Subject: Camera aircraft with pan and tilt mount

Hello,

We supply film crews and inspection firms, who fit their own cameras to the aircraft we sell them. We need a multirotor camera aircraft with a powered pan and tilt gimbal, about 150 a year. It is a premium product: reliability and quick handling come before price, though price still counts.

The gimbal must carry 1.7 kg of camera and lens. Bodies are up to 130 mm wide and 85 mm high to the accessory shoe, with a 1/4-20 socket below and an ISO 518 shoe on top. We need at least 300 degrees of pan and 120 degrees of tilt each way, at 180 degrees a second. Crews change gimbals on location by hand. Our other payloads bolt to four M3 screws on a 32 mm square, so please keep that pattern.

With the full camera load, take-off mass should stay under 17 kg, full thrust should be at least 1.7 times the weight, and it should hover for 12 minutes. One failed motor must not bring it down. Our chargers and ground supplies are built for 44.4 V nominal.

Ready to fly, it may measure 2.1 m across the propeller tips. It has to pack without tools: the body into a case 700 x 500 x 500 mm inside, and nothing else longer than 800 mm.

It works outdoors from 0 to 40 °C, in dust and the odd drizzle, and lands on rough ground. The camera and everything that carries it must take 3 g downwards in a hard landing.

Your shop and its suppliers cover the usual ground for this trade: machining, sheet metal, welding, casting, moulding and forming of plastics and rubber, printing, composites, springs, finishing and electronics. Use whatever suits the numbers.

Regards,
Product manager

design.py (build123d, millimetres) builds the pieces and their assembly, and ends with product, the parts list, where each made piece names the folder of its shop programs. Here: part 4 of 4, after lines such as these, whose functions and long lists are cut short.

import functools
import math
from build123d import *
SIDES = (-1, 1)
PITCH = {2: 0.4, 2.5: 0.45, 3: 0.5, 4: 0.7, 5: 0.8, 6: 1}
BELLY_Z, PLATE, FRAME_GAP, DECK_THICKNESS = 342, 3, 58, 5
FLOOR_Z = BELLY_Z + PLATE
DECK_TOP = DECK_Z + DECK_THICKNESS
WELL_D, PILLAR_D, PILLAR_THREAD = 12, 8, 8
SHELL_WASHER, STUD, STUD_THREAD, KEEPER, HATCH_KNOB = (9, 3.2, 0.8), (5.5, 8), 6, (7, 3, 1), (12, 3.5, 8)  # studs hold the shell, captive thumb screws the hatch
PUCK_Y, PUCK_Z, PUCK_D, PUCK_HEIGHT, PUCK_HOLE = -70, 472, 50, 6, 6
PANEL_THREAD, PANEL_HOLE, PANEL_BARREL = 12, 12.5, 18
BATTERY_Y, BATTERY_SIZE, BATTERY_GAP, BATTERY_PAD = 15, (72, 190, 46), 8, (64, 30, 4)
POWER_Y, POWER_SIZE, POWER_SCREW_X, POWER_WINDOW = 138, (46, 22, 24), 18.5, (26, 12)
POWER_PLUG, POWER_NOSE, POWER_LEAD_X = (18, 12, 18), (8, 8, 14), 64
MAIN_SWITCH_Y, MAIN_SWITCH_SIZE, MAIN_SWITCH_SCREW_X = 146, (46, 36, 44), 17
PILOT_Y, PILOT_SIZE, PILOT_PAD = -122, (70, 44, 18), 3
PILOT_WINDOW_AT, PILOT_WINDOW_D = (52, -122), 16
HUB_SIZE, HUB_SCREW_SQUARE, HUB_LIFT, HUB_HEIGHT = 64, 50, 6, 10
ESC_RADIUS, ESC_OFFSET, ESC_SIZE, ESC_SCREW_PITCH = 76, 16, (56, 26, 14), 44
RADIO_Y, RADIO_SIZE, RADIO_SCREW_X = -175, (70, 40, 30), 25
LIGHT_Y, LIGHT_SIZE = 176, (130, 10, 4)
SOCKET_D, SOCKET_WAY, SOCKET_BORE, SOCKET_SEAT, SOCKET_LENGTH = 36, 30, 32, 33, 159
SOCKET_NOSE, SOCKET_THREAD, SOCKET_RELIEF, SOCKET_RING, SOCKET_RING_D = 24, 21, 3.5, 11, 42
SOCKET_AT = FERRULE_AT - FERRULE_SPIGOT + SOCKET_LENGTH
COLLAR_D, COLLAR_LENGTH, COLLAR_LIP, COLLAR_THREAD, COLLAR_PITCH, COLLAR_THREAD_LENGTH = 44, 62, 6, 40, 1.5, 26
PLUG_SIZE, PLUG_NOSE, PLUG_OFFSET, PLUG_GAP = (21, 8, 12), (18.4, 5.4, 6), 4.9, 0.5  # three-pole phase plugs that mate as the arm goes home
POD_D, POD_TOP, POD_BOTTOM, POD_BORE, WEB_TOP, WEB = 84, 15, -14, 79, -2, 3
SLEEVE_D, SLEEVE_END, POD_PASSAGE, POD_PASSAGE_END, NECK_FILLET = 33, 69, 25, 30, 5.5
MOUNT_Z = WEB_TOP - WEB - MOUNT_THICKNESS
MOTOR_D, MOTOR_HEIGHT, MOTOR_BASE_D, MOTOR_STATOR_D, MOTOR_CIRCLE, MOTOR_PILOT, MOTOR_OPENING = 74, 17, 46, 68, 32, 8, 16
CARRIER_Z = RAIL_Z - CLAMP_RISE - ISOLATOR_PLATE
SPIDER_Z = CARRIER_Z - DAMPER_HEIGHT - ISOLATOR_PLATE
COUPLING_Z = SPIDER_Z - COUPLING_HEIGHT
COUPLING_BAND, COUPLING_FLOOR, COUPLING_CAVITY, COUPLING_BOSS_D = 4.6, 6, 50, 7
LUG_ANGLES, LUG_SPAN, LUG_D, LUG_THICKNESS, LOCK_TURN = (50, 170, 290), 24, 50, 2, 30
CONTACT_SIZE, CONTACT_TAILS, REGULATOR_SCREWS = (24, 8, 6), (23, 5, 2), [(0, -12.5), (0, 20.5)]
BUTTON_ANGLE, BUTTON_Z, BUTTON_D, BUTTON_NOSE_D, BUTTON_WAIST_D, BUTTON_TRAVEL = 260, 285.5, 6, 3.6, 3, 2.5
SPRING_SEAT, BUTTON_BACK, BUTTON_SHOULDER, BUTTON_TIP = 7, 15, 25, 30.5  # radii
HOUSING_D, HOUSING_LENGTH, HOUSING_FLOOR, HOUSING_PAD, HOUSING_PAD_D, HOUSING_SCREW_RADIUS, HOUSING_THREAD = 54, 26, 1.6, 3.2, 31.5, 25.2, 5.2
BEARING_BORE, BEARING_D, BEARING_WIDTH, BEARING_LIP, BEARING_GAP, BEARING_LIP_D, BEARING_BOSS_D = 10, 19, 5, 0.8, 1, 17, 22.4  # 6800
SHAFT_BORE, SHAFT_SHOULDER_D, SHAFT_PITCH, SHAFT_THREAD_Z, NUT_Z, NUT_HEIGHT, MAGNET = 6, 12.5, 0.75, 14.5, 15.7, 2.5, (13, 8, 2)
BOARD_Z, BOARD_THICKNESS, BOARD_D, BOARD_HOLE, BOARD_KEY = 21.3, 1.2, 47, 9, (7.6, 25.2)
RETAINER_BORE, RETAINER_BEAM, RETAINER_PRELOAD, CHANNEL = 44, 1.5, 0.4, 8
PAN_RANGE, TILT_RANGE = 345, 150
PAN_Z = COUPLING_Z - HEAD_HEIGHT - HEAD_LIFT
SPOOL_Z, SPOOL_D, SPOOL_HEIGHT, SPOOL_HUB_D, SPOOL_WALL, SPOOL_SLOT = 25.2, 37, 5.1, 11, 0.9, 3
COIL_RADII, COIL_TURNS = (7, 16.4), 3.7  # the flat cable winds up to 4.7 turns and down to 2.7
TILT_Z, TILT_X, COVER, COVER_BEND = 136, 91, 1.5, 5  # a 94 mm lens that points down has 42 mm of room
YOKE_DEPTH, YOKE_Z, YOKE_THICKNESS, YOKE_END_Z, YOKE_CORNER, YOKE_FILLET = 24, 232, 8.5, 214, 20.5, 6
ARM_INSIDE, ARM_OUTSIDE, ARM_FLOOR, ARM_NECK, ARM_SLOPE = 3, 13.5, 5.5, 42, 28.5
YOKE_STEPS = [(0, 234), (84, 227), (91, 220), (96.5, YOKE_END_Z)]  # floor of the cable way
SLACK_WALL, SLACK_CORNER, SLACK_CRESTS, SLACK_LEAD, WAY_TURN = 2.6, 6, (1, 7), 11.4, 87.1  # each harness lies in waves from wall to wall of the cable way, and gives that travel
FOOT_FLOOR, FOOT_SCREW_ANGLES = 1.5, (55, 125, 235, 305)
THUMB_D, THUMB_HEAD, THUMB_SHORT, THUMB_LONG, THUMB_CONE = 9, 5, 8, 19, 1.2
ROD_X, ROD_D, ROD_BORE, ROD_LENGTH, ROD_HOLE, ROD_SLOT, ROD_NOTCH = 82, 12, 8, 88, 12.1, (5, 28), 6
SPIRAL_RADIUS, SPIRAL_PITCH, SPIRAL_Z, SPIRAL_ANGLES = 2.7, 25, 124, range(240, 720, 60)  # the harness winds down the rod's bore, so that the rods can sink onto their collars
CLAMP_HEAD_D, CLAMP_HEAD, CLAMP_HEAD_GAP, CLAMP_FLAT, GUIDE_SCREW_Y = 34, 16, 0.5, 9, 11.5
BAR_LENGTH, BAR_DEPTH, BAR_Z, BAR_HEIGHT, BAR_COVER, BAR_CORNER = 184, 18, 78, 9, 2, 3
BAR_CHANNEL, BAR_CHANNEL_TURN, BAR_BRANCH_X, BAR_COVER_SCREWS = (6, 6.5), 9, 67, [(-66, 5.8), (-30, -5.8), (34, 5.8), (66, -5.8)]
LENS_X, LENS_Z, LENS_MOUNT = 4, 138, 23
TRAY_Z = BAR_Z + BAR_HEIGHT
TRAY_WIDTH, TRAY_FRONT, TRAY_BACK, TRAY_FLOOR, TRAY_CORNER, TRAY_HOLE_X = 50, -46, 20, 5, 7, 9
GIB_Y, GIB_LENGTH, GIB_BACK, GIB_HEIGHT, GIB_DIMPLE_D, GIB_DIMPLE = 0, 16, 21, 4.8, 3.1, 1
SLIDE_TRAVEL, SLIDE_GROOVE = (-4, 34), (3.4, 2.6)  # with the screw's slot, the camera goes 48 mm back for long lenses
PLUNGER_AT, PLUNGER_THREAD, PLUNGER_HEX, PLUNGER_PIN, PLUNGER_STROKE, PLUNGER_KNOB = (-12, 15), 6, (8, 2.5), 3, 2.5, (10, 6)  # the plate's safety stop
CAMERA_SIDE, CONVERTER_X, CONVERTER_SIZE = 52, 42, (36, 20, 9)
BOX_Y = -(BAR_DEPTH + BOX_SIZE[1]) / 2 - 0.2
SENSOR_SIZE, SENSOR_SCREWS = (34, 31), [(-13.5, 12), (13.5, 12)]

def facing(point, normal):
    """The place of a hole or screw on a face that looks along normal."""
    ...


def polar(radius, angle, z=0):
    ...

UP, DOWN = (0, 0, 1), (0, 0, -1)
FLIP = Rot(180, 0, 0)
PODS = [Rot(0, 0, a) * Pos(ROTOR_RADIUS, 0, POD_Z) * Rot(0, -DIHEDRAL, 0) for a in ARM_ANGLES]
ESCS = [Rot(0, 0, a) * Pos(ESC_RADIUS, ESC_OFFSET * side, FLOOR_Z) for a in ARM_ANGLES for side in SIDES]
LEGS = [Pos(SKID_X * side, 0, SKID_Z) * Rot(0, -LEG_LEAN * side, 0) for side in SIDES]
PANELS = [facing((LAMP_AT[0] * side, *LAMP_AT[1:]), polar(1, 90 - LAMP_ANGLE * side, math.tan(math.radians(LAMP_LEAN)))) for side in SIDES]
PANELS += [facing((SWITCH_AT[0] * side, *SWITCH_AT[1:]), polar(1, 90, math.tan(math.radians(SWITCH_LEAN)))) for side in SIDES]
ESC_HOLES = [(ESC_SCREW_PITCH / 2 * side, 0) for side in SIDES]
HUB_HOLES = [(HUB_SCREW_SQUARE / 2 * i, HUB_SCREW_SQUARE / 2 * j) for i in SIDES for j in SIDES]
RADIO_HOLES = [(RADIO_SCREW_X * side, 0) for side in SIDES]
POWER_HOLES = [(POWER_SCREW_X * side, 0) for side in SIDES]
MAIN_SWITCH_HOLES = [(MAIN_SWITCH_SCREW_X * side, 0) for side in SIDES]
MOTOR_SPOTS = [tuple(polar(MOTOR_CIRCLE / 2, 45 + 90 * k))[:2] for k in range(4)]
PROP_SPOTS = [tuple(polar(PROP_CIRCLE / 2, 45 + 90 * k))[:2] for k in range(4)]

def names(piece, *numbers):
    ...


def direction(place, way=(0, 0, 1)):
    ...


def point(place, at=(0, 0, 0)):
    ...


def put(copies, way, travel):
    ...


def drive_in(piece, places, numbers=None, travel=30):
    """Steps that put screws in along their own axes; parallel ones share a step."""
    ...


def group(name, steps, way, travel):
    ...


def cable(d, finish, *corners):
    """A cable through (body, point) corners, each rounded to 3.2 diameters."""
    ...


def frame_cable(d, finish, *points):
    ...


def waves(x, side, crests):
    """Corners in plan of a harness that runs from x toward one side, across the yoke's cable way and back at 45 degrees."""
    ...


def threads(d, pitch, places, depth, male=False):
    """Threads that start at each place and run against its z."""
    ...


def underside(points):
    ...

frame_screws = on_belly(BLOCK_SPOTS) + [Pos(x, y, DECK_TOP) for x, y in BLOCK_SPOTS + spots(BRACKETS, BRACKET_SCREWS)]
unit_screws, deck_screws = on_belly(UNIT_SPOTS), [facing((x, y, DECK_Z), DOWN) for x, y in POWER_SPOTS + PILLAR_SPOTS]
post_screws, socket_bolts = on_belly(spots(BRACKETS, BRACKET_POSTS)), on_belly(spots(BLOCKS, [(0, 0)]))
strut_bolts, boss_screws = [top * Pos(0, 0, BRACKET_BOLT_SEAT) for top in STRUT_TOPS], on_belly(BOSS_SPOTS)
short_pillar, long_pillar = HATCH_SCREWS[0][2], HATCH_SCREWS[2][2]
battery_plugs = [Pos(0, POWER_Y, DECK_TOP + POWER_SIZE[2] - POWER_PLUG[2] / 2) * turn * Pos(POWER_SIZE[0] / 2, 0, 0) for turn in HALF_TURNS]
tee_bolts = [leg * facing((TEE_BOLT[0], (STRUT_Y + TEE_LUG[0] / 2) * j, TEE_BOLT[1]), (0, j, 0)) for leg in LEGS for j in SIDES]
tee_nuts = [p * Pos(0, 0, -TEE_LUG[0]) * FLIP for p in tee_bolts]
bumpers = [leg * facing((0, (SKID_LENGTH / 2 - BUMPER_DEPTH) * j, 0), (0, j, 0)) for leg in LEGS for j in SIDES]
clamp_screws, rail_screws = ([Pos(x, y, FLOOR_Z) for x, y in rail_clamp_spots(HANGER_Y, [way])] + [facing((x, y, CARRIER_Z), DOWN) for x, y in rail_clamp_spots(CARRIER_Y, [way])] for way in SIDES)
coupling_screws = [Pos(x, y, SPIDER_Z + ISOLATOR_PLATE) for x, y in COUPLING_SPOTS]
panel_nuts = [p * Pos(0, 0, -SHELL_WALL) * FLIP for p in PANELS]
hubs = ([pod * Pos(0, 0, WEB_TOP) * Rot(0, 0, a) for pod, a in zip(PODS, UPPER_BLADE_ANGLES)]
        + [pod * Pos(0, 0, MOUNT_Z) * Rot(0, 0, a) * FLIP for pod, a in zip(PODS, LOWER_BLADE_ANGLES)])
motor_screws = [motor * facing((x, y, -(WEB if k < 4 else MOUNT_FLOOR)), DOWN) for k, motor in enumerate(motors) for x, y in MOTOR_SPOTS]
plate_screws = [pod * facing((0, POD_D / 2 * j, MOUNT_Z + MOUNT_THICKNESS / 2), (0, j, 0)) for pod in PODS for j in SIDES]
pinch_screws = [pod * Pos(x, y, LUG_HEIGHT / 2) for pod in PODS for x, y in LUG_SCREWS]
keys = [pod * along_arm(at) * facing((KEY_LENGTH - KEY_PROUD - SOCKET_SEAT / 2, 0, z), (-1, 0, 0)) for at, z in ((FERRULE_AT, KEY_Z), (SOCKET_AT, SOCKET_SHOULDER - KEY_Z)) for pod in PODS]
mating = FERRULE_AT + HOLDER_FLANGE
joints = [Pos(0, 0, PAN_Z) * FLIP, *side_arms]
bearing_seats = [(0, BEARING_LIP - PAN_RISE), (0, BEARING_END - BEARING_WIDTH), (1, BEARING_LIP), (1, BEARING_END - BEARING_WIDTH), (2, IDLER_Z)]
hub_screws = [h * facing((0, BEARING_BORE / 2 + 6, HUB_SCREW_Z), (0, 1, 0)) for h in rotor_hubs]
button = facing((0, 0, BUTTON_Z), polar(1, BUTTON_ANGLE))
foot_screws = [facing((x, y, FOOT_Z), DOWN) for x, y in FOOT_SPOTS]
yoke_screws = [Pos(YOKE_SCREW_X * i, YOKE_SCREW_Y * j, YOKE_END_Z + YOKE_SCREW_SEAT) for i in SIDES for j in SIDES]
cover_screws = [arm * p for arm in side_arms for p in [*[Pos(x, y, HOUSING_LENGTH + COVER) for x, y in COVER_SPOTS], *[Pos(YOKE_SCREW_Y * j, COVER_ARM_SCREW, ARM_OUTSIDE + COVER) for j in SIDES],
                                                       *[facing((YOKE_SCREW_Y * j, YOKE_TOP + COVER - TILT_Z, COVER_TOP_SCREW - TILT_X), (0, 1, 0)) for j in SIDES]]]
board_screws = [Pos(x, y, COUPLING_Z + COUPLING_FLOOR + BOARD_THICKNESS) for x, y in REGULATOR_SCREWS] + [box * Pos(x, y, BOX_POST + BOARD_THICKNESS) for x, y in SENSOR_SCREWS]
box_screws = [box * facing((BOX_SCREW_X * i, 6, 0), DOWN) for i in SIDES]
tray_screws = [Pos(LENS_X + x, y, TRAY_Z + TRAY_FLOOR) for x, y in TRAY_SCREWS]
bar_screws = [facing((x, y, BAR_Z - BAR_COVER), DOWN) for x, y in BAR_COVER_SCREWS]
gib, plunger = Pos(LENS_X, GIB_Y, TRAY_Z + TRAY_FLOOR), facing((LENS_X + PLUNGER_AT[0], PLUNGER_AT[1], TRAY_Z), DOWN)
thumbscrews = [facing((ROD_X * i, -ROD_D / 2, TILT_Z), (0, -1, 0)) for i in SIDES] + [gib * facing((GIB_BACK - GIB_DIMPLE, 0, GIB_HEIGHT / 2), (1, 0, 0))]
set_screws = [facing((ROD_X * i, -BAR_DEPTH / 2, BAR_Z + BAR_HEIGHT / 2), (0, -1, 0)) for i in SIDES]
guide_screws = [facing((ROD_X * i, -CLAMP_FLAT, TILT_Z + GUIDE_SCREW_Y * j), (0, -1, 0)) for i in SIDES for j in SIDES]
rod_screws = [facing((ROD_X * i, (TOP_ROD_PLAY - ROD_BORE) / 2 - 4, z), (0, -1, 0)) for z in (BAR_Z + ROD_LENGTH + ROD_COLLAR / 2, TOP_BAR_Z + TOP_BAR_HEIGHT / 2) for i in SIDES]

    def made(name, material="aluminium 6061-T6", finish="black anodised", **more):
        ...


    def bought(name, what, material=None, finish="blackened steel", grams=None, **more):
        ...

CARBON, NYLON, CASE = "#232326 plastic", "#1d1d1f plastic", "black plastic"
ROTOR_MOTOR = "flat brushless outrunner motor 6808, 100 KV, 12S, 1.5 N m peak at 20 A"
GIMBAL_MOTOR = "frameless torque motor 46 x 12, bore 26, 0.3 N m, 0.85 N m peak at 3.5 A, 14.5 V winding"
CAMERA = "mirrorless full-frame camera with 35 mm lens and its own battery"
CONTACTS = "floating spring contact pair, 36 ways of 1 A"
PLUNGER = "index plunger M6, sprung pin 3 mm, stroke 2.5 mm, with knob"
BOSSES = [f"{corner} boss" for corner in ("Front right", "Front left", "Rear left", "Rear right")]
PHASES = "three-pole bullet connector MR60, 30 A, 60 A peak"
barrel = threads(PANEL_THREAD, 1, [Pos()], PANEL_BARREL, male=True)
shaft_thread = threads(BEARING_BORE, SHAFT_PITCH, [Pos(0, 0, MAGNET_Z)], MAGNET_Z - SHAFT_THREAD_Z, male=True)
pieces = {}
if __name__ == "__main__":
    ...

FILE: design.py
    for entry in (
        *[made(n, "phenolic laminate", CARBON) for n in ("Belly plate", "Deck", "Carrier plate", "Spider plate")],
        made("Hull shell", "ASA", NYLON),
        *[made(n, "PA12", NYLON) for n in (*BOSSES, "Hatch", "Tee", "Skid tab", "Plug holder", "Cable spool", "Aerial cover")],
        made("Board retainer", "PA12", NYLON, flexible=True),
        *[made(n) for n in ("Socket block", "Leg bracket", "Ferrule", "Motor pod", "Motor plate", "Upper disc", "Lower disc", "Pressure plate", "Rail clamp", "Coupling top", "Lock ring",
                            "Pan housing", "Yoke bar", "Side arm", "Rod", "Rod collar", "Top rod", "Bottom bar", "Bar cover", "Top bar", "Shoe bar", "Sensor box", "Camera plate")],
        *[made(n, finish="aluminium") for n in ("Bearing spacer", "Inner spacer", "Bearing sleeve", "Inner sleeve", "Idler sleeve", "Rotor hub", "Strut insert")],
        made("Gib", "brass C360", "brass"),
        *[made(n, "FR4", "green plastic") for n in ("Regulator board", "Axis board", "Controller board", "Sensor board")],
        made("Arm socket", threads=threads(COLLAR_THREAD, COLLAR_PITCH, [Pos(0, 0, SOCKET_LENGTH - SOCKET_NOSE)], SOCKET_THREAD, male=True)),
        made("Arm collar", threads=threads(COLLAR_THREAD, COLLAR_PITCH, [FLIP], COLLAR_THREAD_LENGTH)),
        made("Pan shaft", "aluminium 7075-T6", threads=shaft_thread),
        made("Tilt shaft", "aluminium 7075-T6", threads=shaft_thread + threads(3, 0.5, [facing((-CLAMP_FLAT, 0, ROD_X - TILT_X), (-1, 0, 0))], 3)),
        made("Pan foot", threads=threads(3, 0.5, [facing((0, -HOUSING_D / 2, FOOT_FLOOR + YOKE_THICKNESS / 2), (0, -1, 0))], 15)),
        made("Tray", threads=threads(3, 0.5, [facing((TRAY_WIDTH / 2, GIB_Y, TRAY_FLOOR + GIB_HEIGHT / 2), (1, 0, 0))], TRAY_WIDTH / 2 - GIB_BACK)),
        made("Thumbscrew", "stainless steel 303", "stainless steel", threads=threads(3, 0.5, [FLIP], THUMB_SHORT - 1.5, male=True)),
        made("Long thumbscrew", "stainless steel 303", "stainless steel", threads=threads(3, 0.5, [FLIP], THUMB_LONG - 1.5, male=True)),
        made("Lock button", "stainless steel 303", "stainless steel"),
        made("Button spring", "stainless steel 304", "stainless steel"),
        made("Drag ring", "stainless spring steel 301", "stainless steel"),
        made("Cable cover", "aluminium 5052-H32"),
        made("Bumper", "rubber EPDM", "#3a3a3c rubber"),
        *[bought(n, what) for n, what in {
            "Frame screw": "ISO7380 M4x10", "Post screw": "ISO4762 M4x35", "Socket bolt": "ISO7380 M5x25", "Strut bolt": "ISO4762 M5x16", "Deck screw": "ISO7380 M3x10",
            "Boss screw": "ISO7380 M3x8", "Unit screw": "ISO7380 M3x8", "Key pin": "ISO2338 3x8", "Pod pin": "ISO2338 3x35", "Pinch screw": "ISO4762 M3x10", "Plate screw": "ISO10642 M2.5x8",
            "Motor screw": "ISO7380 M4x8", "Lower propeller screw": "ISO7380 M3x20", "Tee bolt": "ISO4762 M3x16", "Tee nut": "ISO10511 M3",
            "Clamp screw": "ISO7380 M3x8", "Rail screw": "ISO7380 M3x20", "Set screw": "ISO4026 M3x3", "Rod screw": "ISO4026 M3x4", "Guide screw": "ISO4026 M2x3", "Coupling screw": "ISO7380 M3x8",
            "Coupling dowel": "ISO2338 3x8", "Foot screw": "ISO7045 M2x16", "Yoke screw": "ISO4762 M3x16", "Cover screw": "ISO7045 M2x6", "Hub screw": "ISO4026 M2x6", "Bar screw": "ISO10642 M2x6",
            "Top screw": "ISO7380 M4x12", "Tray screw": "ISO10642 M2.5x10", "Board screw": "ISO7045 M2x4", "Box screw": "ISO10642 M2x14"}.items()],
        *[bought(n, "hardened dowel pin 2 m6 x 6, steel, ISO 8734", "hardened steel, 60 HRC", "ground steel", 0.15) for n in ("Drag pin", "Stop pin")],
        bought("Yoke dowel", "hollow dowel 5 x 3.2 x 4, steel", "steel", "ground steel", 0.36),
        bought("Boss insert", "INSERT M3x6", finish="brass"),
        bought("Upper propeller screw", "socket head cap screw M3 x 40, thread 18 long, steel 12.9", "steel", "blackened steel", 2.7, threads=threads(3, 0.5, [Pos(0, 0, -22)], 18, male=True)),
        bought("Shell washer", "large or penny washer ISO7093 M3, 9 x 0.8, zinc steel", "steel", "zinc steel", 0.35),
        bought("Hatch stud", "male-female hexagon standoff M3 x 8 + 6, 5.5 across flats, brass", "brass", "brass", 1.78,
               threads=threads(3, 0.5, [Pos()], STUD_THREAD, male=True) + threads(3, 0.5, [Pos(0, 0, STUD[1])], STUD_THREAD)),
        bought("Keeper", "retaining washer for M3, 7 x 1, nylon", "nylon", "white plastic", 0.04),
        bought("Hatch screw", "knurled thumb screw M3 x 8, head 12, aluminium", "aluminium", "black anodised", 1.2, threads=threads(3, 0.5, [Pos()], HATCH_KNOB[2], male=True)),
        bought("Wave spring", "wave spring 46 x 42, 2.4 free, 150 N at 1.2", "stainless spring steel", "stainless steel", 1.3, flexible=True),
        bought("Plunger body", PLUNGER, "stainless steel", "stainless steel", 1.7, threads=threads(PLUNGER_THREAD, PITCH[PLUNGER_THREAD], [Pos()], TRAY_FLOOR - 0.2, male=True)),
        bought("Plunger pin", PLUNGER, "stainless steel", "stainless steel", 3),
        bought("O-ring", "ORING 33x1.5", finish="black rubber"),
        bought("Grommet", "rubber grommet for a 12 mm hole, 12 x 8, 3 mm panel", "rubber", "black rubber", 1, flexible=True),
        *[bought(f"Phase {half}", f"{PHASES}, {half} half", "nylon with gilded contacts", "#e0b020 plastic", 4) for half in ("plug", "socket")],
        *[bought(n, "BEARING 6800", finish="steel") for n in ("Inner ring", "Outer ring")],  # ordered as 2RS, with rubber seals on both sides
        *[bought(name, f"aluminium round standoff M3 x {length}, outside 8, tapped at both ends", "aluminium", "aluminium", grams, threads=threads(3, 0.5, [FLIP, Pos(0, 0, length)], PILLAR_THREAD))
          for name, length, grams in (("Front pillar", short_pillar, 5.8), ("Rear pillar", long_pillar, 7.2))],
        bought("Post", "aluminium round spacer M4 x 25, plain, outside 8", "aluminium", "aluminium", 2.4),
        bought("Panel nut", "thin panel nut M12x1, hexagon 14, 2 thick, brass", "brass", "nickel", 1, threads=threads(PANEL_THREAD, 1, [FLIP], 2)),
        bought("Preload nut", "thin panel nut M10x0.75, hexagon 12, 2.5 thick, brass", "brass", "nickel", 1, threads=threads(BEARING_BORE, SHAFT_PITCH, [FLIP], NUT_HEIGHT)),
        bought("Encoder magnet", "ring magnet 13 x 8 x 2, magnetised across, neodymium N45SH", "neodymium magnet", "nickel", 1.2),
        bought("Camera screw", "camera screw 1/4-20 x 9.5", "stainless steel", "stainless steel", 4, threads=threads(6.35, 1.27, [Pos()], 9.5, male=True)),
        bought("Arm tube", "carbon fibre tube 30 x 27, 327 long", "carbon fibre", CARBON, 68),
        bought("Strut", "carbon fibre tube 24 x 22, 377 long", "carbon fibre", CARBON, 43),
        bought("Skid", "carbon fibre tube 18 x 16, 572 long", "carbon fibre", CARBON, 47),
        bought("Rail", "carbon fibre tube 12 x 10, 344 long", "carbon fibre", CARBON, 18),
        bought("Upper propeller", "carbon propeller 27 x 8.8, anticlockwise", "carbon fibre", CARBON, 80),
        bought("Lower propeller", "carbon propeller 27 x 8.8, clockwise", "carbon fibre", CARBON, 80),
        bought("Motor base", ROTOR_MOTOR, "aluminium 7075", "black anodised", 38, threads=threads(4, 0.7, underside(MOTOR_SPOTS), 7.5)),
        bought("Motor windings", ROTOR_MOTOR, "copper on silicon steel", "copper", 110),
        bought("Motor bell", ROTOR_MOTOR, "aluminium and steel", "black anodised", 62, threads=threads(3, 0.5, [Pos(x, y, MOTOR_HEIGHT) for x, y in PROP_SPOTS], 4.7)),
        bought("Stator stack", GIMBAL_MOTOR, "laminated silicon steel", "steel", 46),
        bought("Stator windings", GIMBAL_MOTOR, "copper, potted", "copper", 28),
        bought("Magnet rotor", GIMBAL_MOTOR, "steel ring with neodymium magnets", "nickel", 32),
        bought("Battery", "lithium polymer battery pack 12S 44.4 V 5 Ah 25 C, with 175 A fuse, protection board, thermistor and pull loop", "lithium polymer", "#3c4048 plastic", 1380),
        bought("Battery pad", "self-adhesive anti-slip pad 64 x 30 x 4", "foam", "grey rubber", 2),
        bought("Battery strap", "hook-and-loop battery strap 20 x 450", "nylon webbing", "#c0281e plastic", 8, flexible=True),
        bought("Safety tie", "cable tie 2.5 x 150, nylon, 80 N", "nylon", CASE, 0.3, flexible=True),
        bought("Damper", "silicone vibration damper ball 17 x 11, for 8 mm holes in 3 mm plates", "silicone", "#303032 rubber", 2.4),
        bought("Battery socket", "parallel battery socket for two plugs, with a 175 A ideal diode for each, 52 V", "nylon", "#e0b020 plastic", 70, threads=threads(3, 0.5, underside(POWER_HOLES), 6.5)),
        bought("Battery plug", "keyed two-pole battery plug, 180 A", "nylon with gilded contacts", "#e0b020 plastic", 14),
        bought("Main switch", "solid-state main switch 60 V 200 A, with pre-charge, off unless its button's circuit is closed", "aluminium", "aluminium", 110, threads=threads(3, 0.5, underside(MAIN_SWITCH_HOLES), 6.5)),
        bought("Distribution board", "power and signal distribution module 52 V 200 A, with current sensor, eight 30 A branch fuses, fused payload output, 5 V and 12 V outputs", "FR4", "#1e5a32 plastic", 80, threads=threads(3, 0.5, underside(HUB_HOLES), 6.5)),
        bought("Speed controller", "brushless speed controller 12S 40 A, with adjustable current limit", "aluminium", "aluminium", 45, threads=threads(3, 0.5, underside(ESC_HOLES), 6.5)),
        bought("Radio", "radio and video link, 12 V 8 W, with built-in aerials", "aluminium", "grey anodised", 110, threads=threads(3, 0.5, underside(RADIO_HOLES), 6.5)),
        bought("Flight controller", "flight controller with inertial sensors and barometer, 5 V 3 W", "ABS", CASE, 75),
        bought("Damping pad", "self-adhesive damping pad 70 x 44 x 3", "foam", "grey rubber", 3),
        bought("Positioning puck", "satellite positioning receiver with compass, 5 V, self-adhesive", "ABS", NYLON, 28),
        bought("Light strip", "self-adhesive LED light bar 12 V 2 W, green", "PC", "#20d890 plastic", 8),
        bought("Tail lamp", "panel indicator lamp 12 mm, LED, 12 V DC, green", "PC", "#20d890 plastic", 7, threads=barrel),
        bought("Power button", "power push button 12 mm, latching, 2 A", "stainless steel", "stainless steel", 9, threads=barrel),
        bought("Arming button", "arming push button 12 mm, momentary, 2 A", "stainless steel", "stainless steel", 9, threads=barrel),
        bought("Video converter", "self-adhesive HDMI to SDI converter module, 5 to 17 V, 2 W", "aluminium", "black anodised", 14),
        bought("Contact socket", CONTACTS + ", socket half", "PBT with gilded contacts", CASE, 2),
        bought("Contact plug", CONTACTS + ", plug half", "PBT with gilded contacts", CASE, 2),
        bought("Camera", CAMERA, "magnesium", "#18181a paint", 610, threads=threads(6.35, 1.27, [FLIP], 7)),
        bought("Lens glass", CAMERA, "glass", "#70747a plastic", 2),
    ):
        pieces.update(entry)

    # ---- Bodies and joins
    FOUR = (1, 2, 3, 4)
    rotors = [f"{level} rotor {n}" for level in ("upper", "lower") for n in FOUR]
    bodies = {"frame": ["Belly plate-1"]}
    for k, rotor in enumerate(rotors):
        level, n = rotor.split()[0].title(), k % 4 + 1
        bodies[rotor] = [f"Motor bell-{k + 1}", f"{level} disc-{n}", f"{level} propeller-{n}", f"Pressure plate-{k + 1}", *names(f"{level} propeller screw", *range(4 * n - 3, 4 * n + 1))]
    bodies["pan"] = [
        *[f"{n}-1" for n in ("Pan housing", "Pan foot", "Long thumbscrew", "Yoke bar", "Stop pin", "Controller board", "Cable cover", "Aerial cover", "Bearing sleeve", "Bearing spacer")],
        *[c for n in ("Foot screw", "Yoke screw", "Yoke dowel") for c in names(n, *FOUR)], *names("Cover screw", *range(1, 13)), *names("Outer ring", *range(1, 6)), *names("Board retainer", 1, 2, 3),
        *[c for n in ("Side arm", "Stator stack", "Stator windings", "Axis board") for c in names(n, 1, 2)]]
    bodies["tilt"] = [
        *[f"{n}-1" for n in ("Bottom bar", "Bar cover", "Top bar", "Shoe bar", "Top screw", "Tray", "Gib", "Plunger body", "Video converter", "Sensor box", "Sensor board", "Idler sleeve")],
        *[f"{n}-2" for n in ("Rotor hub", "Hub screw", "Magnet rotor", "Encoder magnet", "Stop pin")],
        *[c for n in ("Tilt shaft", "Inner spacer", "Rod", "Rod collar", "Top rod", "Set screw", "Box screw") for c in names(n, 1, 2)],
        *[c for n in ("Bar screw", "Tray screw", "Rod screw", "Guide screw") for c in names(n, *FOUR)],
        *names("Inner ring", 3, 4, 5), *names("Preload nut", 2, 3), *names("Thumbscrew", 1, 2, 3), *names("Board screw", 3, 4)]
    bodies["camera"] = [f"{n}-1" for n in ("Camera plate", "Camera screw", "Camera", "Lens glass")]
    bodies.update({"plunger": ["Plunger pin-1"], "drag ring": ["Drag ring-1"], "lock ring": ["Lock ring-1"], "lock button": ["Lock button-1"]})

    shafts, housings = ["Pan shaft-1", "Tilt shaft-1", "Tilt shaft-2"], ["Pan housing-1", "Side arm-1", "Side arm-2"]
    # The preload nuts and all screws but those of hatch, camera, tees and balance take thread locker, which isn't listed
    joins = [
        *[join for n in FOUR for join in (
            [f"Arm tube-{n}", f"Ferrule-{n}", "glue"], [f"Key pin-{n}", f"Ferrule-{n}", "press"], [f"Key pin-{n + 4}", f"Arm socket-{n}", "press"],
            [f"Plug holder-{n}", f"Ferrule-{n}", "glue"], [f"Plug holder-{n + 4}", f"Arm socket-{n}", "glue"],
            [f"Motor pod-{n}", f"Arm tube-{n}", "clamp"], [f"Pod pin-{n}", f"Motor pod-{n}", "press"], [f"Boss insert-{n}", f"{BOSSES[n - 1]}-1", "press"],
            [f"Strut insert-{n}", f"Strut-{n}", "glue"], [f"Tee-{(n + 1) // 2}", f"Strut-{n}", "glue"], [f"Bumper-{n}", f"Skid-{(n + 1) // 2}", "press"],
            [f"Yoke dowel-{n}", f"Side arm-{(n + 1) // 2}", "press"])],
        *[[f"Skid-{n}", f"Tee-{n}", "glue"] for n in (1, 2)], ["Skid tab-1", "Skid-2", "glue"],
        *[[f"Rail clamp-{n + first}", f"Rail-{(n + 1) // 2}", "clamp"] for first in (0, 4) for n in FOUR],
        *[[f"Phase {half}-{n}", f"Plug holder-{(n + 1) // 2 + first}", "glue"] for half, first in (("plug", 0), ("socket", 4)) for n in range(1, 9)],
        *[[f"Battery strap-{n}", held, "tie"] for n in (1, 2) for held in ("Deck-1", "Battery-1", "Battery-2")],  # drawn tight and closed by hook and loop
        *[[f"Battery plug-{n}", "Battery socket-1", "press"] for n in (1, 2)],
        *[[pad, "Deck-1", "glue"] for pad in (*names("Battery pad", *FOUR), "Damping pad-1")], ["Flight controller-1", "Damping pad-1", "glue"], ["Positioning puck-1", "Hatch-1", "glue"], ["Light strip-1", "Belly plate-1", "glue"],
        *[[f"Damper-{n}", plate, "snap"] for n in range(1, 9) for plate in ("Carrier plate-1", "Spider plate-1")], ["Grommet-1", "Belly plate-1", "snap"],  # rubber flanges, pulled through
        *[[f"Safety tie-{(n + 1) // 2}", f"Damper-{n}", "tie"] for n in range(1, 9)],  # a loop through two dampers with 6 mm of slack, which bears only if they tear
        ["Contact socket-1", "Regulator board-1", "solder"], *[[held, "Pan shaft-1", "glue"] for held in ("Contact plug-1", "Cable spool-1")],
        *[[pin, "Pan shaft-1", "press"] for pin in ("Coupling dowel-1", "Coupling dowel-2", "Drag pin-1")], ["Stop pin-1", "Pan housing-1", "press"], ["Stop pin-2", "Tilt shaft-1", "press"],
        *[join for n, (k, _) in enumerate(bearing_seats, 1) for join in ([f"Inner ring-{n}", shafts[k], "press"], [f"Outer ring-{n}", housings[k], "glue"])],
        *[join for n in (1, 2) for join in ([f"Stator stack-{n}", housings[n - 1], "glue"], [f"Magnet rotor-{n}", f"Rotor hub-{n}", "glue"], [f"Rod collar-{n}", f"Rod-{n}", "glue"],
                                            [f"Encoder magnet-{n}", shafts[n - 1], "glue"], [f"Stator windings-{n}", f"Axis board-{n}", "solder"])],
        ["Video converter-1", "Bottom bar-1", "glue"],
    ]

    # ---- Order of assembly
    FRONT, BACK = (0, -1, 0), (0, 1, 0)

    def span(k, count):
        return range(k * count + 1, (k + 1) * count + 1)

    def socket_steps(k):
        n, out = k + 1, direction(PODS[k], (1, 0, 0))
        plugs = [put(f"Plug holder-{n + 4}", out, 10), put(names("Phase socket", *span(k, 2)), out, 20)]
        socket = [put(f"Arm socket-{n}", out, 10), *drive_in("Key pin", keys, [n + 4]), *group(f"sockets {n}", plugs, out, 90)]
        return [*group(f"socket {n}", socket, out, 60), *drive_in("Socket bolt", socket_bolts, [n])]

    def arm_steps(k):
        n, out, inward, up, down = k + 1, direction(PODS[k], (1, 0, 0)), direction(PODS[k], (-1, 0, 0)), direction(PODS[k]), direction(PODS[k], DOWN)
        motor = lambda m: [f"{part}-{m}" for part in ("Motor base", "Motor windings", "Motor bell")]
        lower = [put(f"Motor plate-{n}", up, 10), put(motor(n + 4), down, 30), *drive_in("Motor screw", motor_screws, span(k + 4, 4))]
        pod = [put(f"Motor pod-{n}", up, 10), put(motor(n), up, 30), *drive_in("Motor screw", motor_screws, span(k, 4)), *group(f"lower motor {n}", lower, down, 30), *drive_in("Plate screw", plate_screws, span(k, 2))]
        arm = [put(f"Ferrule-{n}", out, 10), put(f"Arm tube-{n}", out, 80), *drive_in("Key pin", keys, [n]), put(f"O-ring-{n}", out, 340), put(f"Arm collar-{n}", out, 360), *group(f"pod {n}", pod, out, 40),
               put(f"Pod pin-{n}", up, 40), *drive_in("Pinch screw", pinch_screws, span(k, 2)),
               *group(f"plugs {n}", [put(f"Plug holder-{n}", out, 10), put(names("Phase plug", *span(k, 2)), inward, 20)], inward, 30)]
        boss = [put(f"{BOSSES[k]}-1", UP, 10), put(f"Boss insert-{n}", DOWN, 10)]
        return [*group(f"boss {n}", boss, out, 140), *drive_in("Boss screw", boss_screws, [n]), *group(f"arm {n}", arm, out, 70)]

    def leg_steps(k):
        n, up, down = k + 1, direction(LEGS[k]), direction(LEGS[k], DOWN)
        leg = [put(f"Tee-{n}", UP, 10), put(f"Skid-{n}", FRONT, 360), *drive_in("Bumper", bumpers, span(k, 2), 50), *[put("Skid tab-1", UP, 20)] * k,
               put(names("Strut", *span(k, 2)), up, 40), *drive_in("Tee bolt", tee_bolts, span(k, 2)), *drive_in("Tee nut", tee_nuts, span(k, 2), 10), put(names("Strut insert", *span(k, 2)), up, 60)]
        return [*group(f"leg {n}", leg, down, 70), *drive_in("Strut bolt", strut_bolts, span(k, 2))]

    def bearing_steps(k, spacers):
        way = direction(joints[k])
        first, *second = [put([f"Inner ring-{n}", f"Outer ring-{n}"], way, 40) for n, seat in enumerate(bearing_seats, 1) if seat[0] == k]
        return [put(housings[k], way, 10), first, *[put(spacers, way, 40)] * len(second), *second]

    def motor_steps(k):
        n, way = k + 1, direction(joints[k])
        return [put(f"Rotor hub-{n}", way, 40), *drive_in("Hub screw", hub_screws, [n]), put(f"Preload nut-{n}", way, 30),
                put([f"Stator stack-{n}", f"Stator windings-{n}", f"Magnet rotor-{n}"], way, 40), put(f"Encoder magnet-{n}", way, 30), put(f"Axis board-{n}", way, 30), put(f"Board retainer-{n}", way, 20)]

    def rotor_steps(k):
        level, n, way = "Upper" if k < 4 else "Lower", k % 4 + 1, direction(hubs[k])
        return [put(f"{level} disc-{n}", way, 30), put(f"{level} propeller-{n}", way, 30), put(f"Pressure plate-{k + 1}", way, 20), put(names(f"{level} propeller screw", *span(n - 1, 4)), way, 50)]

    LEFT, RIGHT = (-1, 0, 0), (1, 0, 0)
    motor_side = [*bearing_steps(1, ["Bearing spacer-1", "Inner spacer-1"]), *group("tilt shaft", [put("Tilt shaft-1", UP, 10), put("Stop pin-2", LEFT, 30)], RIGHT, 30), *motor_steps(1)]
    idler_side = [*bearing_steps(2, []), *group("idler shaft", [put("Tilt shaft-2", UP, 10), put("Inner spacer-2", RIGHT, 30)], LEFT, 30),
                  *[put(c, RIGHT, 30) for c in ("Idler sleeve-1", "Preload nut-3", "Controller board-1", "Board retainer-3")]]
    sensor = [put("Sensor box-1", UP, 10), put("Sensor board-1", UP, 20), *drive_in("Board screw", board_screws, [3, 4])]
    camera = [put(["Camera-1", "Lens glass-1"], UP, 10), put("Camera plate-1", DOWN, 20), put("Camera screw-1", DOWN, 20), put("Shoe bar-1", BACK, 40)]
    yoke = [
        put("Bottom bar-1", UP, 10), put("Bar cover-1", DOWN, 10), *drive_in("Bar screw", bar_screws), put(names("Rod", 1, 2), UP, 20), *drive_in("Set screw", set_screws),
        put("Video converter-1", BACK, 10), put("Tray-1", UP, 20), *drive_in("Tray screw", tray_screws), put("Gib-1", UP, 10), *group("sensor", sensor, DOWN, 20), *drive_in("Box screw", box_screws),
        *group("motor side", motor_side, UP, 110), *group("idler side", idler_side, UP, 110), *drive_in("Guide screw", guide_screws, travel=10), put(names("Rod collar", 1, 2), UP, 20),
        put(names("Top rod", 1, 2), UP, 30), *drive_in("Rod screw", rod_screws, [1, 2]), *group("camera", camera, BACK, 90), put(["Plunger body-1", "Plunger pin-1"], DOWN, 15),
        *drive_in("Thumbscrew", thumbscrews, travel=15), put("Top bar-1", UP, 30), *drive_in("Rod screw", rod_screws, [3, 4]), put("Top screw-1", UP, 20),
        put(names("Yoke dowel", *FOUR), UP, 10), put("Yoke bar-1", UP, 30), *drive_in("Yoke screw", yoke_screws),
        put("Cable cover-1", LEFT, 100), put("Aerial cover-1", RIGHT, 100), *drive_in("Cover screw", cover_screws, travel=10),
        {"put": ["Pan foot-1"], "path": [[0, 0, -22], [0, -70, 0]]}, put("Long thumbscrew-1", FRONT, 25)]
    coupling = [put("Coupling top-1", UP, 10), *group("regulator", [put("Regulator board-1", UP, 10), put("Contact socket-1", DOWN, 10)], UP, 20), *drive_in("Board screw", board_screws, [1, 2])]
    pan_stage = [
        put("Pan shaft-1", UP, 10), put(["Contact plug-1", *names("Coupling dowel", 1, 2)], UP, 15), *group("coupling", coupling, UP, 15),
        put("Wave spring-1", DOWN, 50), {**put("Lock ring-1", DOWN, 50), "turn": {"at": [0, 0, PAN_Z], "axis": [0, 0, 1], "angle": -LOCK_TURN}},
        put("Button spring-1", direction(button), 30), put("Lock button-1", direction(button), 20), put("Drag pin-1", DOWN, 15), put("Drag ring-1", DOWN, 40),
        *group("pan housing", [*bearing_steps(0, ["Bearing sleeve-1", "Inner sleeve-1"]), put("Stop pin-1", UP, 10)], DOWN, 45), *motor_steps(0), put("Cable spool-1", DOWN, 15)]
    isolator = [
        put("Spider plate-1", UP, 10), put(names("Damper", *range(1, 9)), UP, 10), put("Carrier plate-1", UP, 10), {"put": names("Safety tie", *FOUR), "in_place": "threaded"},
        put(names("Rail clamp", 5, 6, 7, 8), UP, 20), *drive_in("Clamp screw", clamp_screws, range(5, 9), 12),
        *group("gimbal", [*group("yoke", yoke, UP, 10), *group("pan stage", pan_stage, UP, 30), *drive_in("Foot screw", foot_screws, travel=18)], DOWN, 20), *drive_in("Coupling screw", coupling_screws)]
    deck = [put("Deck-1", UP, 10), put(names("Leg bracket", 1, 2), DOWN, 20), *drive_in("Frame screw", frame_screws, range(33, 41)), put(["Battery socket-1", *names("Front pillar", 1, 2), *names("Rear pillar", 1, 2)], UP, 20),
            *drive_in("Deck screw", deck_screws), put(["Damping pad-1", *names("Battery pad", *FOUR)], UP, 10), put("Flight controller-1", UP, 10)]
    hull = [put("Hull shell-1", UP, 10), *drive_in("Tail lamp", PANELS[:2]), *drive_in("Power button", PANELS[2:3]), *drive_in("Arming button", PANELS[3:]), *drive_in("Panel nut", panel_nuts, travel=25)]
    hatch = [put("Hatch-1", UP, 10), put(["Positioning puck-1", *names("Hatch screw", *FOUR)], UP, 15), put(names("Keeper", *FOUR), DOWN, 10)]
    # All wiring is done while the frame is open; the shell then goes over it, and lifts off again once arms and bosses are off.
    order = [
        {"put": ["Belly plate-1"]}, put("Grommet-1", UP, 10), put([*names("Rail clamp", *FOUR), "Light strip-1"], DOWN, 20), *drive_in("Clamp screw", clamp_screws, FOUR),
        put(names("Socket block", *FOUR), UP, 20), *drive_in("Frame screw", frame_screws, range(1, 17)), *[step for k in range(4) for step in socket_steps(k)],
        put(["Distribution board-1", "Main switch-1", "Radio-1", *names("Speed controller", *range(1, 9)), *names("Post", *FOUR)], UP, 70), *drive_in("Unit screw", unit_screws),
        *group("deck", deck, UP, 50), *drive_in("Frame screw", frame_screws, range(17, 33)), *drive_in("Post screw", post_screws, travel=50), *leg_steps(0), *leg_steps(1),
        *group("payload", isolator, FRONT, 10)[:1], {"put": ["@payload"], "path": [[0, 0, -24], [0, -400, 0]]}, put(names("Rail", 1, 2), FRONT, 360), *drive_in("Rail screw", rail_screws, travel=22),
        *group("hull", hull, UP, 140), put(names("Shell washer", *FOUR), UP, 20), put(names("Hatch stud", *FOUR), UP, 20), *[step for k in range(4) for step in arm_steps(k)],
        put(names("Battery", 1, 2), UP, 70), {"put": names("Battery strap", 1, 2), "in_place": "threaded"},
        *[{"put": [f"Battery plug-{n}"], "path": [[10 * side, 0, 0], [0, 0, 70]]} for n, side in enumerate(SIDES, 1)], *group("hatch", hatch, UP, 30),
        *[step for k in range(8) for step in rotor_steps(k)],
    ]

    # ---- Electrics
    # 44.4 V, 33 A in hover, 160 A at most: two 12S packs (125 A, and a 175 A fuse each) in parallel -> plugs and socket (an ideal diode each) -> main switch (200 A) -> distribution board, all on 12 mm2 leads.
    #   Each rotor motor, 20 A peak: flat three-core lead <- phase plug in the arm's root <- its own speed controller, set to 20 A <- red and black leads from a 30 A fuse, and a signal lead, on the distribution board.
    # 5 V 3 A and 12 V 3 A, from the distribution board: flight controller, which feeds and reads the positioning puck and the radio; tail lamps and light strip.
    # Stop: the latching power button in the tail opens the main switch, and everything is dead; packs are changed so. The arming button and the radio's kill command reach the flight controller,
    #   which cuts all eight throttle signals and switches the gimbal's motors off over CAN.
    # Two rails of 14.5 V, 5 A each: black feed (44.4 V, fused) -> regulator board -> contact pair, five ways a rail and ten for the return -> flat cable, coiled in its spool -> harness in the yoke.
    #   The first rail feeds the pan axis board (3.5 A peak), controller board, sensor board, video converter and the tray's 1 A outlet; the second the tilt axis board (3.5 A peak).
    #   Pan and tilt motor: solder pins in their axis board, which carries the three-phase driver, a current shunt, a thermistor and the absolute encoder. There are no brakes.
    #   The harness (14.5 V, CAN, four remote lines, nine auxiliary lines, video) goes on under the covers to the tilt axis board and the controller board,
    #   and through the idler shaft and a rod to the sensor board, with its inertial sensor, heater and the tray's ports. Its crimped contacts are threaded first, and then loaded into their housings.
    # Video: camera -> HDMI lead -> converter -> SDI on the harness's coaxial line -> grey lead beside the feed, with CAN -> radio. The shutter lead is one of the auxiliary pairs.
    RED, BLACK, GREY = "red rubber", "black rubber", "grey rubber"
    hub_top, pack_back, lead_z = FLOOR_Z + HUB_LIFT + HUB_HEIGHT, BATTERY_Y + BATTERY_SIZE[1] / 2, DECK_TOP + 12
    switch_top, switch_front, switch_back = FLOOR_Z + MAIN_SWITCH_SIZE[2], MAIN_SWITCH_Y - MAIN_SWITCH_SIZE[1] / 2, MAIN_SWITCH_Y + MAIN_SWITCH_SIZE[1] / 2
    cables = []
    for k, pod in enumerate(PODS):
        upper = [(-MOTOR_BASE_D / 2, WEB_TOP + 1.3), (-31, WEB_TOP + 1.3), (-39, -3.5), (-SLEEVE_END, -3.5)]  # both leads keep clear of the bells, and pass the pod's pin on either side
        lower = [(-MOTOR_BASE_D / 2, MOUNT_Z - 1.3), (-28, MOUNT_Z - 1.3), (-39, -7), (-SLEEVE_END, -7)]
        for esc, start, side in zip(ESCS[2 * k:2 * k + 2], (upper, lower), (1, -1)):
            level = PLUG_OFFSET * side
            cables.append(frame_cable(2.5, BLACK, *[point(pod, (x, 3.5 * side, z)) for x, z in start], *[point(pod, (x, 0, level)) for x in (-2 * SLEEVE_END, PLUG_SIZE[2] - mating)]))
            inside = [point(pod, (-x, 0, level)) for x in (mating + PLUG_GAP + PLUG_SIZE[2], SOCKET_AT + 5)]
            cables.append(frame_cable(2.5, BLACK, *inside, point(esc, (-12, 0, ESC_SIZE[2] + 14)), point(esc, (-12, 0, ESC_SIZE[2]))))
            cables += [frame_cable(d, colour, point(esc, (HUB_SIZE / 2 - ESC_RADIUS, y, 10)), point(esc, (-ESC_SIZE[0] / 2, y, 10))) for d, colour, y in ((4, RED, 6), (4, BLACK, -6), (1.5, GREY, 0))]

    for i, plug in zip(SIDES, battery_plugs):
        end = Vector(point(plug, (POWER_PLUG[0], 0, 0)))
        cables += [frame_cable(7, colour, (POWER_LEAD_X * i, pack_back, end.Z + z), (POWER_LEAD_X * i, POWER_Y, end.Z + z), end + (0, 0, z)) for z, colour in ((-4, RED), (4, BLACK))]
        colour = RED if i > 0 else BLACK
        power, arming = (Vector(point(panel, (0, 0, -PANEL_BARREL))) + (i, 0, 0) for panel in PANELS[2:])
        cables += [frame_cable(7, colour, (6 * i, POWER_Y, DECK_TOP), (6 * i, POWER_Y, switch_top)),
                   frame_cable(7, colour, (6 * i, switch_front, hub_top + 23), (6 * i, 26, hub_top + 23), (6 * i, 26, hub_top)),
                   frame_cable(1.4, colour, power, (power.X, 184, power.Z - 1), (power.X, 184, 380), (power.X, switch_back, 380)),
                   frame_cable(1.4, colour, arming, (arming.X, 184, arming.Z - 1), (arming.X, 184, 395), (arming.X, 6, 395), (arming.X, 6, hub_top)),
                   frame_cable(1.4, colour, (0.75 * i, LIGHT_Y, BELLY_Z), *[(x * i, y, FLOOR_Z + 10) for x, y in ((0.75, LIGHT_Y), (27, LIGHT_Y), (27, 115), (0.75, 90), (0.75, HUB_SIZE / math.sqrt(2) - 1.4))])]
        for j, lamp in zip(SIDES, PANELS):
            terminal, behind = (Vector(point(lamp, (0, 0, -z))) + (i, 0, 0) for z in (PANEL_BARREL, PANEL_BARREL + 10))
            cables.append(frame_cable(1.4, colour, terminal, behind, (behind.X, behind.Y, 388), (20 * j + i, 14, 388), (20 * j + i, 14, hub_top)))
    wx, wy = PILOT_WINDOW_AT
    way_x, way_z, board_x = TILT_X + ARM_OUTSIDE - 3.5, YOKE_STEPS[0][1] + 1.3, TILT_X + BOARD_Z + BOARD_THICKNESS + 1.7
    pan_board, coil_z, way_out = PAN_Z - BOARD_Z - BOARD_THICKNESS, PAN_Z - SPOOL_Z - (SPOOL_HEIGHT - SPOOL_WALL) / 2, (SPOOL_D + RETAINER_BORE) / 4
    steps = round(8 * COIL_TURNS)
    coil = [("frame" if 2 * k < steps else "pan", polar(COIL_RADII[0] + (COIL_RADII[1] - COIL_RADII[0]) * k / steps, 45 * k + 45, coil_z)) for k in range(steps + 1)]
    spiral = [("tilt", polar(SPIRAL_RADIUS, a, SPIRAL_Z - SPIRAL_PITCH * (a - SPIRAL_ANGLES[0]) / 360) + (ROD_X, 0, 0)) for a in SPIRAL_ANGLES]
    port, back, bar_way = LENS_X + CAMERA_SIDE, BAR_DEPTH / 2 + CONVERTER_SIZE[1], BAR_Z + 3.4
    cables += [
        frame_cable(4, GREY, (PILOT_SIZE[0] / 2, wy, lead_z), (wx, wy, lead_z), (wx, wy, 388), (8, -25, 388), (8, -25, hub_top)),
        frame_cable(3, GREY, (-PILOT_SIZE[0] / 2, wy, lead_z), (-wx, wy, lead_z), (-wx, wy, 390), (-20, RADIO_Y, 390), (-20, RADIO_Y, FLOOR_Z + RADIO_SIZE[2])),
        # A loop between the packs lets the hatch be laid aside, and a bow in the gimbal's feed lets the dampers work.
        frame_cable(3, GREY, (0, PUCK_Y, PUCK_Z), *[(0, y, lead_z + 24) for y in (PUCK_Y, BATTERY_Y)], *[(0, y, lead_z) for y in (BATTERY_Y, PILOT_Y + PILOT_SIZE[1] / 2)]),
        *[frame_cable(3.5, colour, *[(x * i, 0, z) for x, z in ((1.9, FLOOR_Z + HUB_LIFT), (1.9, BELLY_Z - 7), (12, CARRIER_Z + 4), (4, SPIDER_Z + 4), (4, COUPLING_Z + COUPLING_FLOOR + BOARD_THICKNESS))])
          for i, colour in zip(SIDES, (GREY, BLACK))],
        cable(0.8, "orange plastic", *[("frame", p) for p in ((0, 0, COUPLING_Z - CONTACT_SIZE[2]), (0, 0, coil_z), (COIL_RADII[0], 0, coil_z))], *coil[:-1], ("pan", coil[-1][1] + (0, 0, pan_board - coil_z))),
        # Both harnesses leave the pan motor on the tilt motor's side, and have slack for the yoke's balance slide.
        *[cable(2.5, BLACK, *[("pan", (-way_out, SLACK_WALL * i, z)) for z in (pan_board, way_z)], *[("pan", (x, y, way_z)) for x, y in waves(SLACK_LEAD * i - way_out, i, crests)],
                *[("pan", (x * i, SLACK_WALL * i, z)) for x, z in ((WAY_TURN, way_z), (way_x, way_z + WAY_TURN - way_x), (way_x, 178), (board_x, 178 + way_x - board_x), (board_x, TILT_Z + 18))])
          for i, crests in zip(SIDES, SLACK_CRESTS)],
        cable(2.5, BLACK, ("pan", (board_x, 0, TILT_Z - 9)), ("pan", (board_x, 0, TILT_Z + 1.5)), ("tilt", (ROD_X - 2, 0, TILT_Z)), *spiral, ("tilt", (ROD_X + 2, 0, bar_way)),
              ("tilt", (LENS_X, 0, bar_way)), ("tilt", (LENS_X, BOX_Y + SENSOR_SIZE[1] / 2, bar_way))),
        # Supply and video for the converter, and the shutter lead, branch off the harness; the camera's two leads have a bow for the balance slide.
        cable(1.8, BLACK, *[("tilt", (x, y, bar_way - 1)) for x, y in ((BAR_BRANCH_X, 0), (BAR_BRANCH_X, 16), (CONVERTER_X + CONVERTER_SIZE[0] / 2, 16))]),
        cable(1.4, BLACK, *[("tilt", (BAR_BRANCH_X + 1, y, z)) for y, z in ((0, bar_way + 1.5), (44, bar_way + 1.5), (44, 102))], ("camera", (BAR_BRANCH_X + 1, 12, 112)), ("camera", (port, 12, 112))),
        cable(2.5, BLACK, *[("tilt", (port - 4, y, z)) for y, z in ((back, bar_way), (back + 16, bar_way), (back + 16, 106))], ("camera", (port + 10, 38, 124)), ("camera", (port + 10, 12, 124)), ("camera", (port, 12, 124))),
    ]

    product = {
        "name": "Coaxial camera aircraft with pan and tilt gimbal",
        "yearly": 150,
        "pieces": pieces,
        "bodies": bodies,
        "joins": joins,
        "joints": [
            *[{"name": rotor, "type": "hinge", "on": "frame", "moves": rotor, "at": point(hubs[k]), "axis": direction(PODS[k % 4])} for k, rotor in enumerate(rotors)],
            {"name": "pan", "type": "hinge", "on": "frame", "moves": "pan", "at": [0, 0, PAN_Z], "axis": [0, 0, 1], "range": [-PAN_RANGE, PAN_RANGE]},
            {"name": "tilt", "type": "hinge", "on": "pan", "moves": "tilt", "at": [0, 0, TILT_Z], "axis": [1, 0, 0], "range": [-TILT_RANGE, TILT_RANGE]},
            {"name": "balance", "type": "slide", "on": "tilt", "moves": "camera", "at": [LENS_X, 0, TRAY_Z + TRAY_FLOOR], "axis": list(BACK), "range": list(SLIDE_TRAVEL), "holds_by": ["Gib-1", "Camera plate-1"]},
            {"name": "plunger", "type": "slide", "on": "tilt", "moves": "plunger", "at": point(plunger), "axis": list(DOWN), "range": [0, PLUNGER_STROKE], "holds_by": ["Plunger body-1", "Plunger pin-1"]},
            {"name": "drag ring", "type": "hinge", "on": "frame", "moves": "drag ring", "at": [0, 0, PAN_Z], "axis": [0, 0, 1]},
            {"name": "lock button", "type": "slide", "on": "frame", "moves": "lock button", "at": point(button, (0, 0, BUTTON_BACK)), "axis": direction(button), "range": [-BUTTON_TRAVEL, 0]},
            {"name": "lock ring", "type": "hinge", "on": "frame", "moves": "lock ring", "at": [0, 0, BUTTON_Z], "axis": [0, 0, 1], "range": [-LOCK_TURN, 0],
             "after": {"lock button": -BUTTON_TRAVEL}, "holds_by": ["Lock ring-1", "Lock button-1"]},
        ],
        "stops": [*[{"joint": "tilt", "at": TILT_RANGE * i, "between": ["Stop pin-2", "Side arm-1"]} for i in SIDES],
                  *[{"joint": "balance", "at": at, "between": ["Camera plate-1", "Plunger pin-1"]} for at in SLIDE_TRAVEL],
                  *[{"joint": "lock button", "at": at, "between": ["Lock button-1", "Drag pin-1"]} for at in (-BUTTON_TRAVEL, 0)]],
        "followers": [{"joint": "drag ring", "between": ["Drag ring-1", "Stop pin-1"], "pushed": True}],
        "springs": [{"copy": "Button spring-1", "from": ["frame", point(button, (0, 0, SPRING_SEAT))], "to": ["lock button", point(button, (0, 0, BUTTON_BACK))]}],
        "drives": [
            *[{"joint": rotor, "by": [f"Motor base-{k + 1}", f"Motor bell-{k + 1}"], "rated": 0.9, "peak": 1.5, "speed": 21600} for k, rotor in enumerate(rotors)],
            *[{"joint": axis, "by": [f"Stator stack-{n}", f"Magnet rotor-{n}"], "rated": 0.3, "peak": 0.85, "speed": 180} for n, axis in ((1, "pan"), (2, "tilt"))]],
        "tools": [{"on": "Camera plate-1", "at": [0, 0, TILT_Z], "payload_kg": 1.7}],
        "balances": True,
        "cables": cables,
        "order": order,
        "show": [{"move": {**move, **{rotor: 1080 * (n + 1) * (1 if k < 4 else -1) for k, rotor in enumerate(rotors)}}, "seconds": 1.5, "steady": True}
                 for n, move in enumerate([{"pan": -60, "tilt": 30}, {"pan": 90, "tilt": 90}, {"pan": 180, "tilt": -30}, {"pan": 0, "tilt": 0}])],
        "spec": {"grams": 14000, "volts": 44.4, "mates": [["Coupling top-1", "holes 32"], ["Camera screw-1", "1/4-20"]],
                 "loads": [{"on": "Motor pod-1", "newtons": 72, "way": direction(PODS[0])}, {"on": "Camera plate-1", "newtons": 50, "way": list(DOWN)}]},  # a pod's full thrust; the payload at 3 g
    }
